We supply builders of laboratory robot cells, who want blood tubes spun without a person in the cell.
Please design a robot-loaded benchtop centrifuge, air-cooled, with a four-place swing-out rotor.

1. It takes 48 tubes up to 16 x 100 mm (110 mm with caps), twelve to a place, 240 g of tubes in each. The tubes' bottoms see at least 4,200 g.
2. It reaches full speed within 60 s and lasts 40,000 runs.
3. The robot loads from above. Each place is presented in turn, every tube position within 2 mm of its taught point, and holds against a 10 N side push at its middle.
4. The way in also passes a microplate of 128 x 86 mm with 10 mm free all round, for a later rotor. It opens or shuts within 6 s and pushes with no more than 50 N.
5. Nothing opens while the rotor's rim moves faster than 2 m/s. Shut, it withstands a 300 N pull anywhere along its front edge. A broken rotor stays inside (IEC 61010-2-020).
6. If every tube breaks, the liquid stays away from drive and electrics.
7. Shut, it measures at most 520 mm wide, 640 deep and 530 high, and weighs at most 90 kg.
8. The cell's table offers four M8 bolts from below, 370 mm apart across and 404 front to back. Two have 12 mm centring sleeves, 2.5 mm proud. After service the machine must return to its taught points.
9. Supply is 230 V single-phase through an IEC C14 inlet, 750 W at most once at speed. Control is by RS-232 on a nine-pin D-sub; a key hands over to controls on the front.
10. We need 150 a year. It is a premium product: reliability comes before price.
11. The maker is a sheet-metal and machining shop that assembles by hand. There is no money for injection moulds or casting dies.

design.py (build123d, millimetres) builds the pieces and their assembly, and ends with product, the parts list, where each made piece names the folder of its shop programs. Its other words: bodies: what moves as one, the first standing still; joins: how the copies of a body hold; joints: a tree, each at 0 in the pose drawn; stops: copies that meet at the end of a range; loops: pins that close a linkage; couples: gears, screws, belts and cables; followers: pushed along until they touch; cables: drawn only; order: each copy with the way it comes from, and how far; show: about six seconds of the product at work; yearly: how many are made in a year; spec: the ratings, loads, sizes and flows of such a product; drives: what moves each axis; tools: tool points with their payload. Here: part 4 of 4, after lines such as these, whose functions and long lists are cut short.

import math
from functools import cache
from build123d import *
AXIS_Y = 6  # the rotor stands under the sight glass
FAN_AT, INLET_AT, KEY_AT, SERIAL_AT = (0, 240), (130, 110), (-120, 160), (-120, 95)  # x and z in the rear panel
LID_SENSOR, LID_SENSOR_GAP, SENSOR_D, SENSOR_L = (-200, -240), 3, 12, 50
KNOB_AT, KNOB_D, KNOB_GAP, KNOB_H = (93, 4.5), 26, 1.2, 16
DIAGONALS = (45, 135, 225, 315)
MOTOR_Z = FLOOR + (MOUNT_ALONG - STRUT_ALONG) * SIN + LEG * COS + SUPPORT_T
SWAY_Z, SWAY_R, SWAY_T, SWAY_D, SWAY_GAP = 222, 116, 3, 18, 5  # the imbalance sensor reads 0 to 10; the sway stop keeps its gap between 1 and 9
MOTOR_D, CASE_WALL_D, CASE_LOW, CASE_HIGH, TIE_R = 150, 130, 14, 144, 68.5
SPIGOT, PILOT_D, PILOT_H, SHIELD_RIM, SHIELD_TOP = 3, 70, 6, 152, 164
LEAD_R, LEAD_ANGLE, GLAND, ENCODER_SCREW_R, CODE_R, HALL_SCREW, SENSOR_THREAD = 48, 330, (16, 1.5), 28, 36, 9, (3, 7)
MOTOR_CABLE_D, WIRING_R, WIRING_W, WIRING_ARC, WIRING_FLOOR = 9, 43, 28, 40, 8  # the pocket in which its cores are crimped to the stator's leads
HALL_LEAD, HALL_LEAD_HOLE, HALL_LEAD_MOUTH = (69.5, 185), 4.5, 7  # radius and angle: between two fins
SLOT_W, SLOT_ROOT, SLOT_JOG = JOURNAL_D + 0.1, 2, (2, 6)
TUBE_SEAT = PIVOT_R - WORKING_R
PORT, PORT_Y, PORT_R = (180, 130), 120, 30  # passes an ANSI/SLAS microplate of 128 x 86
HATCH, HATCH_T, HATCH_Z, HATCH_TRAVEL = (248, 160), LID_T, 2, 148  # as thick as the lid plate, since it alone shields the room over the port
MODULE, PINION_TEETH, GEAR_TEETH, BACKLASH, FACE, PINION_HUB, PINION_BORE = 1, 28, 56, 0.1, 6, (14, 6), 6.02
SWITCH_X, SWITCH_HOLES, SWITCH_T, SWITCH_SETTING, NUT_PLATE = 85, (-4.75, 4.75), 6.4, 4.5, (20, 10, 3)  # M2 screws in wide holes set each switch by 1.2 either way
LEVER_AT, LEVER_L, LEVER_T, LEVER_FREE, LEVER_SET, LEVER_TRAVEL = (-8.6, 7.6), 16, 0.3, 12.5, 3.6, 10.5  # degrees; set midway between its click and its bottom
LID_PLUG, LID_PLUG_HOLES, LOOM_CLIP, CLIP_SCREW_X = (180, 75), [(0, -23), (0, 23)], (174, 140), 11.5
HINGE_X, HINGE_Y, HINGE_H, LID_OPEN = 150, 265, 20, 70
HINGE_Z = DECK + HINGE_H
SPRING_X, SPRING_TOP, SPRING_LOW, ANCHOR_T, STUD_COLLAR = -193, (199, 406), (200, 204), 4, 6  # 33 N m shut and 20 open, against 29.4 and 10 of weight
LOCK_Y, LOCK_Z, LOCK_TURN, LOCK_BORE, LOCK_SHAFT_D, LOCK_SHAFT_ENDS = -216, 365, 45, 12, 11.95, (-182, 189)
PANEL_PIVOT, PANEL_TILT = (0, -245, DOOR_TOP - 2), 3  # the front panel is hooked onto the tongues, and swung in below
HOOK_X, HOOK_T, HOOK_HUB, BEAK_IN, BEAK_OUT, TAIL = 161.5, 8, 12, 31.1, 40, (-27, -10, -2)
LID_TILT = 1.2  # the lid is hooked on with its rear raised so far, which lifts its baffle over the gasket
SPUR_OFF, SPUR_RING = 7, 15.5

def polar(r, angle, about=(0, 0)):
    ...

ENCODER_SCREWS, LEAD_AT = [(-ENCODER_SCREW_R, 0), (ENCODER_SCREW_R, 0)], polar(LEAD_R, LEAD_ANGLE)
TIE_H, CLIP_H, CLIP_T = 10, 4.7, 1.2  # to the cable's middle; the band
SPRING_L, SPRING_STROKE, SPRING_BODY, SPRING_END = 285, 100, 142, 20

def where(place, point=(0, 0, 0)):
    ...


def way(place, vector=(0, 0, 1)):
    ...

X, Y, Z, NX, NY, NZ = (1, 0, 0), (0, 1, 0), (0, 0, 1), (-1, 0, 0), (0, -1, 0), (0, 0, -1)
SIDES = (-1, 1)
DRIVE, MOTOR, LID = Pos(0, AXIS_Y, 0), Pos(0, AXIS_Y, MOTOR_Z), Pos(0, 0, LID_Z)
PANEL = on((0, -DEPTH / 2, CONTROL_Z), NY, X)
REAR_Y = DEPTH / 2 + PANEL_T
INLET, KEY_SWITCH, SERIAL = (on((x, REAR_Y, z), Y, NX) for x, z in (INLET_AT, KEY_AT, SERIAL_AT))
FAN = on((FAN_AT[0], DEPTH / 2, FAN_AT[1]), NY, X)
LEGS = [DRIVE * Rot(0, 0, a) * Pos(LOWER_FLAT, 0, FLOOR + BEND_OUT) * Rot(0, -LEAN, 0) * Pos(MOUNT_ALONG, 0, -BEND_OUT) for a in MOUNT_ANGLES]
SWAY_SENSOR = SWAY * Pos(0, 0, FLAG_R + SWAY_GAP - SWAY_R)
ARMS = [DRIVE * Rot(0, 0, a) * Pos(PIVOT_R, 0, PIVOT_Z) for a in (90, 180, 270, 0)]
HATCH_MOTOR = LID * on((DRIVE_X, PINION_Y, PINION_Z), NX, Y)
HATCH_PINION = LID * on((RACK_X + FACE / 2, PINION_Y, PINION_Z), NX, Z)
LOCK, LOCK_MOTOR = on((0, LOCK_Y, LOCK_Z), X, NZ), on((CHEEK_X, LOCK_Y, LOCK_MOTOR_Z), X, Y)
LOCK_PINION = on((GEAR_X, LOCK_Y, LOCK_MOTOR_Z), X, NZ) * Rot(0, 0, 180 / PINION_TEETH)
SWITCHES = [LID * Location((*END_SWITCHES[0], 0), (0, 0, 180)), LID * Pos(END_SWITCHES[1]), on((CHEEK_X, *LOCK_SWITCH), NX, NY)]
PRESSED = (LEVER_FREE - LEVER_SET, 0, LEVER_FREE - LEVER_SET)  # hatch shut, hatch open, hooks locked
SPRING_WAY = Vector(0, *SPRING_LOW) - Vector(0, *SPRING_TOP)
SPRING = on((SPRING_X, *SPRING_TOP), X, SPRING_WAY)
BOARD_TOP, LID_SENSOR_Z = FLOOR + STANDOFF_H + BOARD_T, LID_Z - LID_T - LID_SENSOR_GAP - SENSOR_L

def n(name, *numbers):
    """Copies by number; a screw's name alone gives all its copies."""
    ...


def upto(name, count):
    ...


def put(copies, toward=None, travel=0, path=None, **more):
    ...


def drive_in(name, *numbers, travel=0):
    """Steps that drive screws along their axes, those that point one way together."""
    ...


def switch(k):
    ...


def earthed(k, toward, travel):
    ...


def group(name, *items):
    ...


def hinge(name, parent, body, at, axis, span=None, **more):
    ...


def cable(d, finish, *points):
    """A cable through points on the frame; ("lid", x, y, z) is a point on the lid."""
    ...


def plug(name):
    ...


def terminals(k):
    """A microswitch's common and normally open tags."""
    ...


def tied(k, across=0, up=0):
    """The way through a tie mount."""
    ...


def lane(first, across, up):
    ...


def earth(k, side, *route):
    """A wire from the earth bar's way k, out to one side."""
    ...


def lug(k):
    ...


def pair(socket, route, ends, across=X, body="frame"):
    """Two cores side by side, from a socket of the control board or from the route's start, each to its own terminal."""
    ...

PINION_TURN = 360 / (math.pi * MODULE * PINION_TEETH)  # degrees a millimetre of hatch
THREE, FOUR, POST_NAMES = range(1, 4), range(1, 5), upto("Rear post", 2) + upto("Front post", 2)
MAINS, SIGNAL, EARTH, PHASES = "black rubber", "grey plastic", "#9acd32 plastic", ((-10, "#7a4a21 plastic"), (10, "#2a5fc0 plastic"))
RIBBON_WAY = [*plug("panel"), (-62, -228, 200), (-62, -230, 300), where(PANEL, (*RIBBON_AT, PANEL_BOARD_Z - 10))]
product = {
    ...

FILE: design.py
    "joins": [
        *[[c, "Shell-1", "press"] for c in upto("Shell nut", 6) + upto("Rear nut", 6)], *[[c, "Front panel-1", "press"] for c in n("Shell nut", 7, 8)],
        *[[c, "Base plate-1", "press"] for c in upto("Base nut", 6)],  # all these nuts are clinched: the sheet flows into their undercut
        ["Release plug-1", "Shell-1", "snap"], ["Deck grommet-1", "Shell-1", "snap"], ["Lid grommet-1", "Lid plate-1", "snap"],
        *[["Front panel-1", c, "weld"] for c in upto("Bezel stud", 4)],  # stud welds
        *[[f"{host}-1", f"Earth stud-{k}", "weld"] for k, host in zip(FOUR, ("Rear panel", "Shell", "Front panel", "Lid plate"))],  # masked from the powder
        ["Key foil-1", "Bezel-1", "glue"], ["Display-1", "Panel board-1", "solder"], ["Knob encoder-1", "Panel board-1", "solder"],
        *[[c, "Guard ring-1", "weld"] for c in ["Guard floor-1", *POST_NAMES]], ["Sensor bracket-1", "Guard floor-1", "weld"],  # MAG fillet welds
        ["Spring stud-1", "Spring lug-1", "weld"], ["Spring stud-2", "Spring stand-1", "weld"],  # plug welds from behind
        *[[c, "Guard floor-1", "glue"] for c in upto("Tie mount", 6)],
        *[[f"Tie mount-{k}", f"{host}-1", "glue"] for k, host in enumerate(("Base plate", "Lower support", "Upper support", "Lower support", "Base plate"), 7)],
        ["Rim gasket-1", "Bowl-1", "snap"],  # stretched over the flange
        ["Key contacts-1", "Key switch-1", "press"],  # it latches on
        ["Stator-1", "Motor case-1", "press"], ["Cage-1", "Motor shaft-1", "press"],  # both are shrunk on
        *[[f"{end} bearing inner-1", "Motor shaft-1", "press"] for end in ("Lower", "Upper")],
        *[[c, "Rotor hub-1", "glue"] for c in upto("Code magnet", 6)], ["Rotor hub-1", "Yoke-1", "press"],
        *[[f"Tube adapter-{k}", f"Bucket-{k}", "rests"] for k in FOUR],
        *[[c, "Hood-1", "glue"] for c in ["Sight glass-1", *upto("Hood post", 8)]],
        *[[f"Hood insert-{k}", f"Hood post-{k}", "press"] for k in range(1, 9)],  # knurled, and set hot
        ["Edge trim-1", "Hood-1", "clamp"], *[[c, "Lid plate-1", "glue"] for c in ("Sight glass-2", "Sill strip-1")],
        *[[f"Wiper-{k}", f"Shaft wall-{k}", "glue"] for k in (1, 2)], *[[f"Hinge bush-{k}", f"Hinge leaf-{(k + 1) // 2}", "press"] for k in FOUR],
        *[[c, "Lock carrier-1", "press"] for c in upto("Lock bush", 2)], *[[c, "Lock shaft-1", "press"] for c in upto("Cross pin", 3)],
    ],
    "joints": [
        hinge("spin", "frame", "rotor", where(MOTOR), Z),
        *[hinge(f"swing {k}", "rotor", f"bucket {k}", where(arm), way(arm, NY), [0, 90], holds_by="load") for k, arm in zip(FOUR, ARMS)],  # they hang by their weight, and the spin swings them out
        hinge("lid", "frame", "lid", (0, HINGE_Y, HINGE_Z), NX, [0, LID_OPEN], after={"lock": LOCK_TURN}, holds_by=["Gas spring tube-1", "Gas spring rod-1"]),  # unlocked, it is raised by the damped gas spring and held against its stop
        {"name": "hatch", "type": "slide", "on": "lid", "moves": "hatch", "at": where(LID, (0, PORT_Y, HATCH_Z)), "axis": list(NY), "range": [0, HATCH_TRAVEL]},
        hinge("hatch pinion", "lid", "hatch pinion", where(HATCH_PINION), NX),
        hinge("lock", "frame", "lock", where(LOCK), NX, [0, LOCK_TURN]),
        hinge("lock pinion", "frame", "lock pinion", where(LOCK_PINION), NX),
        hinge("spring swing", "lid", "spring tube", where(SPRING), X),
        {"name": "spring stroke", "type": "slide", "on": "spring tube", "moves": "spring rod", "at": where(SPRING, (SPRING_WAY.length, 0, 0)), "axis": way(SPRING, X),
         "range": [round(SPRING_L - SPRING_STROKE - SPRING_WAY.length, 1), round(SPRING_L - SPRING_WAY.length, 1)]},
        *[hinge(f"lever {k}", "lid" if k < 3 else "frame", f"lever {k}", where(place, (*LEVER_AT, SWITCH_T / 2)), way(place, NZ), [-pressed, LEVER_TRAVEL - pressed])
          for k, place, pressed in zip(THREE, SWITCHES, PRESSED)],
        hinge("knob", "frame", "knob", where(PANEL, (*KNOB_AT, 0)), Y),
        hinge("fan", "frame", "fan", where(FAN), Y),
        hinge("rocker", "frame", "rocker", where(INLET, (0, 14, 2)), Z, [0, 18], holds_by=["Mains rocker-1", "Mains inlet-1"]),
        hinge("key", "frame", "key", where(KEY_SWITCH), Y, [0, 90], holds_by=["Key barrel-1", "Key switch-1"]),
    ],
    "stops": [{"joint": "lid", "at": 0, "between": ["Lid plate-1", "Rim gasket-1"]}, {"joint": "lid", "at": LID_OPEN, "between": ["Hinge leaf-1", "Hinge base-1"]},
              {"joint": "hatch", "at": 0, "between": ["Hatch plate-1", "Hatch stop screw-1"]}, {"joint": "hatch", "at": HATCH_TRAVEL, "between": ["Hatch plate-1", "Hatch stop screw-2"]},
              {"joint": "lock", "at": 0, "between": ["Lock hook-1", "Lock stop screw-1"]}, {"joint": "lock", "at": LOCK_TURN, "between": ["Lock hook-1", "Lock stop screw-2"]}],
    "loops": [{"between": ["spring rod", "frame"], "at": [SPRING_X, *SPRING_LOW], "axis": list(X)}],
    "couples": [{"follows": "hatch pinion", "drive": "hatch", "ratio": PINION_TURN, "between": ["Pinion-1", "Rack-1"]},
                {"follows": "lock pinion", "drive": "lock", "ratio": -GEAR_TEETH / PINION_TEETH, "between": ["Pinion-2", "Lock gear-1"]}],
    "followers": [{"joint": f"lever {k}", "between": [f"Switch lever-{k}", by], "toward": -1} for k, by in zip(THREE, ("Hatch plate-1", "Hatch plate-1", "Lock hook-2"))],
    "drives": [{"joint": "spin", "by": ["Stator-1", "Cage-1"], "rated": 1.5, "peak": 3, "speed": 5100 * 6},  # within the 540 W that the converter allows in a steady run: 3 N m to 1700 rpm, 1.5 to 3400, 1 at 5100
               {"joint": "hatch", "by": ["Hatch motor-1", "Hatch motor shaft-1"], "rated": 34, "peak": 48, "speed": 35},
               {"joint": "lock", "by": ["Lock motor-1", "Lock motor shaft-1"], "rated": 1.3, "peak": 3.6, "speed": 100}],
    "tools": [{"on": f"Tube adapter-{k}", "at": where(arm, (0, 0, TUBE_SEAT / 2)), "payload_kg": 0.24} for k, arm in zip(FOUR, ARMS)],
    # Rails
    #   230 V, 3.3 A, 750 VA: inlet with a T 6.3 A fuse (T 8 A for the 110 V tap, 6.8 A) and two-pole switch, filter, transformer; it feeds the 24 V supply and, through the brake
    #     resistor's thermal switch, the converter, so that a shorted chopper cuts its own supply. Once at speed the converter draws 700 W at most, at a power factor of 0.98: 540 W at the shaft.
    #     For the 41 s of a run-up alone it allows 650 W at the shaft (880 VA in); IEC 61010-1 rates the draw once it has settled
    #   3 x 230 V, 4.2 A (8 A peak): converter to the stator, 7 x 1 mm2 screened, two cores for the thermal cut-out; its chopper feeds the brake resistor
    #   5 V from the converter: the encoder, on which it closes its position loop; it indexes the rotor and holds it within 3 of 4096 steps, with up to 1.5 N m (13 N at a bucket)
    #   24 V, 2.2 A: supply to the control board; hatch motor (0.65 A stalled) and lock motor (1 A) on a bridge each, fan (0.16 A), lid sensor, imbalance sensor, both relays
    #   5 V, 1 A: regulator on the control board; processor, speed monitor, Hall sensor, RS-232 driver, and the panel board by its ribbon
    #   Earth: inlet to the earth bar on the base; from there one wire each to rear panel, shell, front panel, lid and motor plate
    # Stop circuit: the coil of the relay that enables the converter is fed through the lid sensor, the hook switch, and then either the hatch-shut switch or a contact of the slow relay.
    # A speed monitor on a crystal of its own, apart from the processor, times the encoder's 1024 lines: it holds the slow relay only under 30 rpm (a runaway at 3 N m is cut by 38 rpm),
    #   and drops the enable over 5300 rpm or if the processor hangs. It drops both relays if the Hall sensor's six pulses a turn disagree with the encoder, if the Hall sensor draws
    #   no current, or if the encoder's two complementary cores read alike: a broken lead is never taken for standstill.
    # The slow relay's second contact feeds the bridges, so neither hatch nor hooks can move at speed.
    # STOP pulls the drivers of both relays off through diodes, which cuts all three drives; the monitor then enables the converter only while the speed falls, to brake.
    # The hatch's bridge limits its force to 34 N and reports its current, so that it backs off what it meets. The machine has no emergency button; the cell cuts its mains.
    # Air: the rotor sucks room air from under the hood through the lid plate's slots, and from the motor's fins through the cover's mouth, and throws it out to the rear between the baffles.
    #   At 5100 rpm buckets, bowl, 14 l/s of air and the bearings take 0.94 N m of the 1.01 that the converter gives.
    # The fan blows into the housing and out through the base's slots. The hub's skirt and the cover's gasket keep spills in the bowl; the air-cooled machine has no bellows.
    # The rear panel's leads are long enough for it to lie on the bench behind the machine; its two earth wires are the last to go taut.
    "cables": [
        *[cable(2.6, colour, (130 + 0.4 * x, 247, 127.5), (130 + 0.6 * x, 228, 132), (130 + 0.8 * x, 208, 152), (128 + x, 186, 134), (124 + x, 200, 106), (122 + x, 232, 88), (122 + x, 239, 66))
          for x, colour in PHASES],  # inlet to filter, with a service loop
        earth(5, 1, (124, 163, 48), (130, 182, 74), (160, 196, 100), (166, 200, 180), (164, 218, 204), (160, 234, 180), (152, 222, 124), (134, 226, 100), (130, 247, 98.5)),  # inlet, with the longest loop
        earth(4, 1, (122, 152, 40), (138, 171, 44), (157, 181, 50), (174, 192, 64), (180, 204, 96), (182, 212, 150), (182, 228, 168), (182, 240, 146), (178, 238, 70), (175, 254, 48), *lug(1)),  # rear panel
        earth(3, 1, (135, 135, 44), (175, 140, 70), (200, 200, 130), (203, 235, 290), (195.6, 222, 360), (195.6, 222, 395),
              ("lid", 195.6, 222, 432), ("lid", 198, 214, 446), ("lid", 200, 203, 436), ("lid", *lug(4)[1])),  # lid
        earth(2, 1, (150, 126, 38), (205, 120, 48), *lug(2)),  # shell
        earth(1, 1, (128, 121, 55), (134, 122, 200), *lane(3, 4.5, 0)[::-1], (126, -125, 205), (128, -172, 165), (178, -186, 130), (190, -200, 70), (172, -232, 44), *lug(3)),  # front panel
        earth(0, -1, (72, 113, 55), (84, 100, MOTOR_Z + 10), (90, 62, MOTOR_Z + 32), *lug(5)),  # motor plate, slack for its sway
        *[cable(2.6, colour, (122 + x, 191, 66), (116 + x, 180, 100), (85 + x, 163, 158), (50 + x, 163, 170), (28 + x, 165, 150)) for x, colour in PHASES],  # filter to transformer
        cable(6, MAINS, (0, 165, 150), (15, 150, 188), (120, 95, 200), (154, 20, 200), (156, 0, 176)),  # transformer to converter
        cable(5, MAINS, (156, -15, 176), (140, -30, 200), (122, -90, 170), (124, -160, 85), (126, -178, 47)),  # on to the 24 V supply, ahead of the thermal switch
        cable(MOTOR_CABLE_D, "orange plastic", (156, -45, 176), (142, -40, 205), (118, -10, 170), (118, -4, 80), (100, -4, 49), tied(8)[1], (54, -8, 50), (43, -16, 68), *[where(MOTOR, (*LEAD_AT, z)) for z in (-26, 0, WIRING_FLOOR)]),  # motor
        *[cable(2, PHASES[0][1], *[where(MOTOR, (*polar(r, LEAD_ANGLE + s * a), z)) for r, a, z in ((LEAD_R, 2, WIRING_FLOOR), (46, 12, 13), (44, 26, 14), (44, 32, 21))]) for s in SIDES],  # its cores, to the stator's leads
        cable(5, "white plastic", (156, -80, 176), (135, -105, 220), *lane(5, -4, 0), (-125, -120, 205), (-165, -105, 100), (-175, -100, 49)),  # brake resistor
        *[cable(2.2, PHASES[0][1], (156, -63 + 5 * s, 176), (125, -105 + 2 * s, 210 + s), *lane(5, 1.2 * s - 2.5, 4.3), (-105, -100 + 2 * s, 200 - s), (-170 + 5 * s, -80, 110), (-175 + 5 * s, -70, 62))
          for s in SIDES],  # the converter's live core, to the resistor's thermal switch and back
        *pair("supply", [(40, -205, 85), (110, -208, 80)], [(126, y, 47) for y in (-209, -200)], across=Y),  # 24 V
        cable(5, SIGNAL, *plug("converter"), (60, -165, 150), (165, -105, 210), (187, -85, 200), (187, -83, 174)),  # serial bus and enable
        cable(4, SIGNAL, (0, 36, MOTOR_Z - 14), (0, 55, 92), (4, 85, 66), (20, 108, 48), *tied(7), (82, 124, 58), (104, 116, 90), (145, 95, 130), (182, 45, 185), (187, 0, 200), (187, -25, 174)),  # encoder to converter
        cable(4, SIGNAL, *plug("encoder"), (-24, -204, 122), (50, -176, 168), (150, -116, 224), (182, -62, 222), (187, -35, 196), (187, -34, 174)),  # its channel A, on from that socket to the speed monitor
        cable(3, SIGNAL, *plug("hall"), (-64, -140, 84), (-50, -105, 56), *tied(10)[::-1], (-46, -18, 52), (-40, 2, 70), (-37, 6, 94), *tied(9)[::-1], (-99, 4, 118), (-96, 0, 150),
              *[where(MOTOR, (*polar(r, HALL_LEAD[1]), z)) for r, z in ((74, 80), (HALL_LEAD[0], 110), (HALL_LEAD[0], CASE_HIGH), (HALL_LEAD[0], SHIELD_RIM), (63, 161), (52, 167))],
              (-42, AXIS_Y - 2, MOTOR_Z + SHIELD_TOP + 3)),  # Hall sensor: tied to both supports with slack between them, then up between two fins
        cable(4, SIGNAL, *plug("sway"), (-108, -125, 200), *lane(1, 3, 3), (-112, 130, 228), (-60, 178, 222), (-16, 180, SWAY_Z), *[where(SWAY_SENSOR, (0, 0, SENSOR_L + z)) for z in (12, 0)]),  # imbalance sensor
        cable(5, SIGNAL, *plug("serial"), (-118, -125, 200), *lane(1, -3, 3), (-128, 130, 200), (-122, 152, 100), (-116, 166, 52), *tied(11, 3, 1),
              (-122, 240, 46), (-146, 246, 68), (-164, 228, 92), (-156, 202, 104), (-130, 202, 102), (-120, 228, 96), (-120, 264, 95)),
        *pair("key", [(-126, -128, 205), *lane(1, -3, -2.5), (-120, 126, 196), (-113, 150, 96), (-110, 168, 48), *tied(11, -2.5, -2.5), (-104, 246, 52), (-100, 250, 110), (-104, 232, 128),
                      (-110, 192, 134), (-116, 186, 158), (-120, 208, 163)], [(KEY_AT[0], REAR_Y - 43, KEY_AT[1] + z) for z in (-15, 15)]),
        *pair("fan", [(-18, -135, 205), *tied(6, 3), (-115, -108, 243), *lane(1, 3, -2.5), (-110, 124, 196), (-105, 148, 96), (-106, 168, 54), *tied(11, -2.5, 2.5), (-92, 238, 58), (-88, 222, 110),
                      (-86, 196, 170), (-66, 214, 190), (-25, 262, 168)], [(x, 270, 181) for x in (-1, 1)], across=(0.7, -0.7, 0)),
        *[cable(1, SIGNAL, *[(x + 1.27 * (k - 7.5), y, z) for x, y, z in RIBBON_WAY]) for k in range(16)],  # 16-way ribbon
        *pair("lock motor", [(40, -222, 220), (70, -216, 300)], [where(LOCK_MOTOR, (x, -SPUR_OFF, -62)) for x in (-12, 12)]),
        *pair("hook", [(60, -243, 220), (150, -240, 300), (160, -236, 322)], terminals(3)),
        cable(4, SIGNAL, *plug("lid"), (-140, -238, 200), (-194, -240, 320), *[(*LID_SENSOR, LID_SENSOR_Z - z) for z in (20, 0)]),
        cable(7, SIGNAL, *plug("hatch"), (-24, -128, 165), (12, -114, 218), *tied(5, 3)[::-1], (115, -108, 241), *lane(3, -2.5, 0), (152, 116, 232), (192, 152, 225), (195, 235, 250), (190, 200, 300), (190.3, 222, 360), (190.3, 222, 395),
              ("lid", 190.3, 222, 432), ("lid", 184, 208, 455), ("lid", 175, 178, 445), *[("lid", *where(LID * Pos(LOOM_CLIP), (0, y, CLIP_H))) for y in (12, 0, -12)], ("lid", 176, 93, 437)),  # hatch loom of six cores, with a loop under the deck
        *pair(None, [(175, 65, 442), (172, 48, 454), (156, -55, 452), (138, -72, 454)], [where(HATCH_MOTOR, (-69, y, -12.5)) for y in (-8, 8)], body="lid"),  # hatch motor
        *pair(None, [(175, 85, 442), (168, 108, 456), (140, 200, 456), (108, 228, 446), (92, 232, 436)], terminals(1), body="lid"),  # hatch shut
        *pair(None, [(185, 65, 442), (184, 45, 452), (180, -60, 445), (160, -140, 440), (105, -160, 434), (83, -145, 432)], terminals(2), body="lid"),  # hatch open
    ],
    "order": group(
        "all",
        put("Base plate"), put(upto("Base nut", 6), NZ, 10), put(upto("Foot", 4), NZ, 10), put(upto("Foot washer", 4), Z, 10), drive_in("Foot screw"),
        put(["Transformer", "Mains filter", "Frequency converter", "Brake resistor", "Power supply", "Earth bar", *n("Tie mount", 7, 11), *upto("Standoff", 6)], Z, 30), put(["Control board", *n("Earth washer", 6, 7)], Z, 160),
        *[drive_in(f"{name} screw") for name in ("Transformer", "Unit", "Converter", "Supply", "Board", "Earth bar")],
        group("stand", put("Spring stand"), put("Spring stud-2", X, 15)), put("@stand", Z, 170), put(n("Stand screw"), path=[[0, 0, 20], [25, 0, 0], [0, 0, 180]]),
        group("armature", put("Motor shaft"), put("Cage", Z, 240), put("Bearing cap", NZ, 45),
              put(["Lower bearing inner", "Lower bearing outer"], NZ, 45), put("Shaft circlip", NZ, 30), put(["Upper bearing inner", "Upper bearing outer"], Z, 130)),
        group("case", put("Motor case"), put("Stator", Z, 130), drive_in("Stator screw")),
        group("top shield", put("Upper shield"), put("Shim", NZ, 25), put("Wave washer", NZ, 25), put("Bearing O-ring", NZ, 15)),  # shim and washer stick in its seat with grease

        group("motor", put("Lower shield"), put("Motor gland", NZ, 15), put("@armature", Z, 45), drive_in("Bearing screw"), put("@case", Z, 265), drive_in("Case screw"),
              put("@top shield", Z, 135), drive_in("Shield screw"), put("Hall sensor", Z, 110), drive_in("Hall screw"),
              put(["Encoder", "Code wheel"], NZ, 60), drive_in("Encoder screw"), drive_in("Wheel screw", travel=20), put("Parallel key", X, 20)),
        group("foot plate", put("Lower support"), put(n("Tie mount", 8, 10), Z, 10)),
        group("drive", put("Upper support"), [put(f"Strut-{k}", way(leg, NZ), 20) for k, leg in zip(THREE, LEGS)], drive_in("Strut screw"), put("Tie mount-9", NZ, 20),
              put("Earth terminal-5", Z, 20), put("Earth washer-5", Z, 20), drive_in("Earth screw"),
              put("@motor", Z, 160), drive_in("Motor screw"),
              [put([f"Mount foot-{k}", f"Mount rubber-{k}", f"Mount head-{k}"], way(leg, NZ), 30) for k, leg in zip(THREE, LEGS)], put("@foot plate", NZ, 40), drive_in("Mount screw")),
        put("@drive", Z, 210), put(upto("Support washer", 3), NZ, 10), drive_in("Support screw"), put("Support nut-1", path=[[0, 0, 20], [0, 15, 0], [0, 0, 340]]), put(n("Support nut", 2, 3), Z, 360),
        group("guard", put("Guard ring"), put("Guard floor", NZ, 20), [put(post, (*polar(1, a), 0), 30) for post, a in zip(POST_NAMES, DIAGONALS)], put("Sensor bracket", NZ, 230),
              put(upto("Tie mount", 6), NZ, 230), put("Imbalance sensor", Y, 50), put("Imbalance nut-1", NY, 40), put("Imbalance nut-2", Y, 35)),
        put("@guard", Z, 370), drive_in("Post screw"),
        group("keyboard", put("Panel board"), put(["Display", "Knob encoder", "Knob shaft"], NY, 15)),
        group("control unit", put("Bezel"), put("Key foil", NY, 10), put("@keyboard", Y, 35), drive_in("Panel board screw")),
        group("front", put("Front panel"), put([*upto("Bezel stud", 4), "Earth stud-3"], Y, 40), put(n("Shell nut", 7, 8), path=[[0, 0, 5], [0, 30, 0]]), earthed(3, Y, 40),
              put("@control unit", Y, 60), put(upto("Bezel nut", 4), Y, 40), put("Knob", NY, 25), drive_in("Knob screw")),
        group("lock", put("Lock carrier"), put("Lock bush-1", X, 15), put("Lock bush-2", NX, 15), put(switch(3), NX, 20), put("Nut plate-3", X, 30), drive_in("Hook switch screw"),
              put(upto("Lock hook", 2), Y, 70), put("Lock shaft", NX, 380), put("Lock gear", X, 25), put(upto("Cross pin", 3), NZ, 90), drive_in("Lock stop screw"), put(n("Carrier nut", 5, 6), NX, 15),
              put(["Lock motor", "Lock motor shaft"], NX, 30), drive_in("Lock motor screw"), put("Pinion-2", X, 20), drive_in("Set screw", 2)),
        group("housing", put("Shell"), put("Earth stud-2", NX, 20), put(upto("Shell nut", 6), Z, 10), put(upto("Rear nut", 6), NY, 10), earthed(2, NX, 20), put("Release plug", NX, 10), put("Deck grommet", Z, 10),
              put("Lid sensor", Z, 50), put("Sensor nut-1", Z, 15), put("Sensor nut-2", NZ, 400), put("Outlet baffle-2", Z, 15), drive_in("Baffle screw", 3, 4),
              put(upto("Hinge base", 2), Z, 10), put(upto("Hinge strap", 2), NZ, 400), drive_in("Hinge screw"), put("@lock", NZ, 400), drive_in("Carrier screw"),
              put(upto("Carrier nut", 4), path=[[0, 0, -15], [0, 100, 0], [0, 0, -400]])),
        put("@housing", Z, 400), drive_in("Shell screw", *range(1, 7)), drive_in("Deck screw"),
        group("chamber", put("Bowl"), put("Rim gasket", Z, 20)), put("@chamber", Z, 190), put("Cover gasket", Z, 190), put("Motor cover", Z, 190), put(upto("Cover washer", 4), Z, 190), drive_in("Cover screw"),
        group("rotor", put("Yoke"), put("Rotor hub", NZ, 40), put("Rotor washer", Z, 10), put("Rotor nut", Z, 10), put("Nut cage", Z, 30), drive_in("Hub screw"), put(upto("Code magnet", 6), NZ, 10)),
        put("@rotor", Z, 160),  # its nut screws it down the last 18 mm
        [put(f"Bucket-{k}", path=[way(arm, (SLOT_JOG[0], 0, SLOT_JOG[1])), [0, 0, 150]]) for k, arm in zip(FOUR, ARMS)], put(upto("Tube adapter", 4), Z, 150),
        group("hatch", put("Hatch plate"), put("Rack", Z, 10), drive_in("Rack screw")),
        group("hood", put("Hood"), put("Sight glass-1", Z, 10), put(upto("Hood post", 8), NZ, 65), put(upto("Hood insert", 8), NZ, 30), put("Edge trim", NZ, 15)),
        [group(f"wall {k}", put(f"Shaft wall-{k}"), put(f"Wiper-{k}", NZ, 10)) for k in (1, 2)],
        [group(f"leaf {k}", put(f"Hinge leaf-{k}"), put(f"Hinge bush-{2 * k - 1}", NX, 15), put(f"Hinge bush-{2 * k}", X, 15)) for k in (1, 2)],
        group("lug", put("Spring lug"), put("Spring stud-1", X, 15)),
        group("lid", put("Lid plate"), put("Earth stud-4", Z, 30), earthed(4, Z, 30), put(["Sight glass-2", "Outlet baffle-1"], NZ, 10), drive_in("Baffle screw", 1, 2),
              put(["Sill strip", "Lid grommet", "Lid connector", "Loom clip", *upto("Hatch guide", 2)], Z, 30),
              drive_in("Plug screw"), drive_in("Clip screw"), drive_in("Hatch stop screw"), put("@hatch", Z, 30), put(["Guide cap", "Drive cap"], Z, 30), put(n("Guide cap", 2, 3), Z, 30), drive_in("Cap screw"),
              [put(switch(k), path=[[0, 5 * s, 0], [0, 0, 50]]) for k, s in ((1, 1), (2, -1))], put(upto("Nut plate", 2), NZ, 15), drive_in("Hatch switch screw"),
              put(["Hatch gearbox", "Hatch motor", "Hatch motor tags", "Hatch motor shaft"], path=[[20, 0, 0], [0, 0, 50]]), drive_in("Hatch motor screw"), put("Pinion-1", path=[[-20, 0, 0], [0, 0, 50]]), drive_in("Set screw", 1),
              put(upto("Wall spacer", 4), Z, 50), put("@wall 1", Z, 50), put("@wall 2", Z, 50), drive_in("Wall screw"),
              put("@leaf 1", Z, 60), put("@leaf 2", Z, 60), drive_in("Leaf screw"), put(upto("Striker", 2), NZ, 20), drive_in("Striker screw"), put("@lug", NZ, 20), drive_in("Lug screw"),
              put("@hood", Z, 70), drive_in("Hood screw")),
        put("@lid", path=[[0, -15, 0], [0, 0, 80]], turn={"at": [0, LOCK_Y, LOCK_Z + BEAK_IN], "axis": list(X), "angle": LID_TILT}),
        [put(f"Hinge pin-{k}", (s, 0, 0), 90) for k, s in zip((1, 2), SIDES)], put(upto("Clip", 2), Z, 60),
        put(["Gas spring tube", "Gas spring rod"], path=[[16, 0, 0], [0, 0, -32], [0, 120, 0]]),  # it is fitted with the lid open, pressed in 5 mm by a clamp
        put(n("Clip", 3, 4), path=[[0, 18, 0], [0, 0, -32], [0, 100, 0]]),
        group("rear", put("Rear panel"), put("Earth stud-1", NY, 15), earthed(1, NY, 15), put(["Fan frame", "Fan rotor"], NY, 10), put(n("Fan nut", 1, 4), NX, 20), put(n("Fan nut", 2, 3), X, 20), drive_in("Fan screw"),
              put(["Mains inlet", "Mains rocker"], Y, 40), drive_in("Inlet screw"), put(upto("Inlet nut", 2), NY, 35),
              put(["Key switch", "Key barrel"], Y, 25), put("Key switch nut", NY, 20), put("Key contacts", NY, 10), put("Serial socket", NY, 15), put(upto("Jack post", 2), Y, 12)),
        put("@rear", Y, 60), drive_in("Rear screw"),
        put("@front", path=[[0, 0, -12], [0, -60, 0]], turn={"at": list(PANEL_PIVOT), "axis": list(NX), "angle": PANEL_TILT}),  # last, when all leads are plugged into the control board behind it
        drive_in("Shell screw", 7, 8),
    )["steps"],
    "show": [
        {"move": {"hatch": HATCH_TRAVEL}, "seconds": 0.9}, {"move": {"spin": 90}, "seconds": 0.5}, {"move": {"spin": 180}, "seconds": 0.5}, {"move": {"hatch": 0}, "seconds": 0.8},
        {"move": {"spin": 900, "fan": 720, **{f"swing {k}": 90 for k in FOUR}}, "seconds": 0.9}, {"move": {"spin": 1620, "fan": 1440, **{f"swing {k}": 0 for k in FOUR}}, "seconds": 0.9},
        {"move": {"lock": LOCK_TURN}, "seconds": 0.3}, {"move": {"lid": LID_OPEN}, "seconds": 1.2}, {"move": {"spin": 1710}, "seconds": 0.6},
    ],
    "spec": {"size": [470, 579, 477], "grams": 86000, "volts": 230, "watts": 750},
}
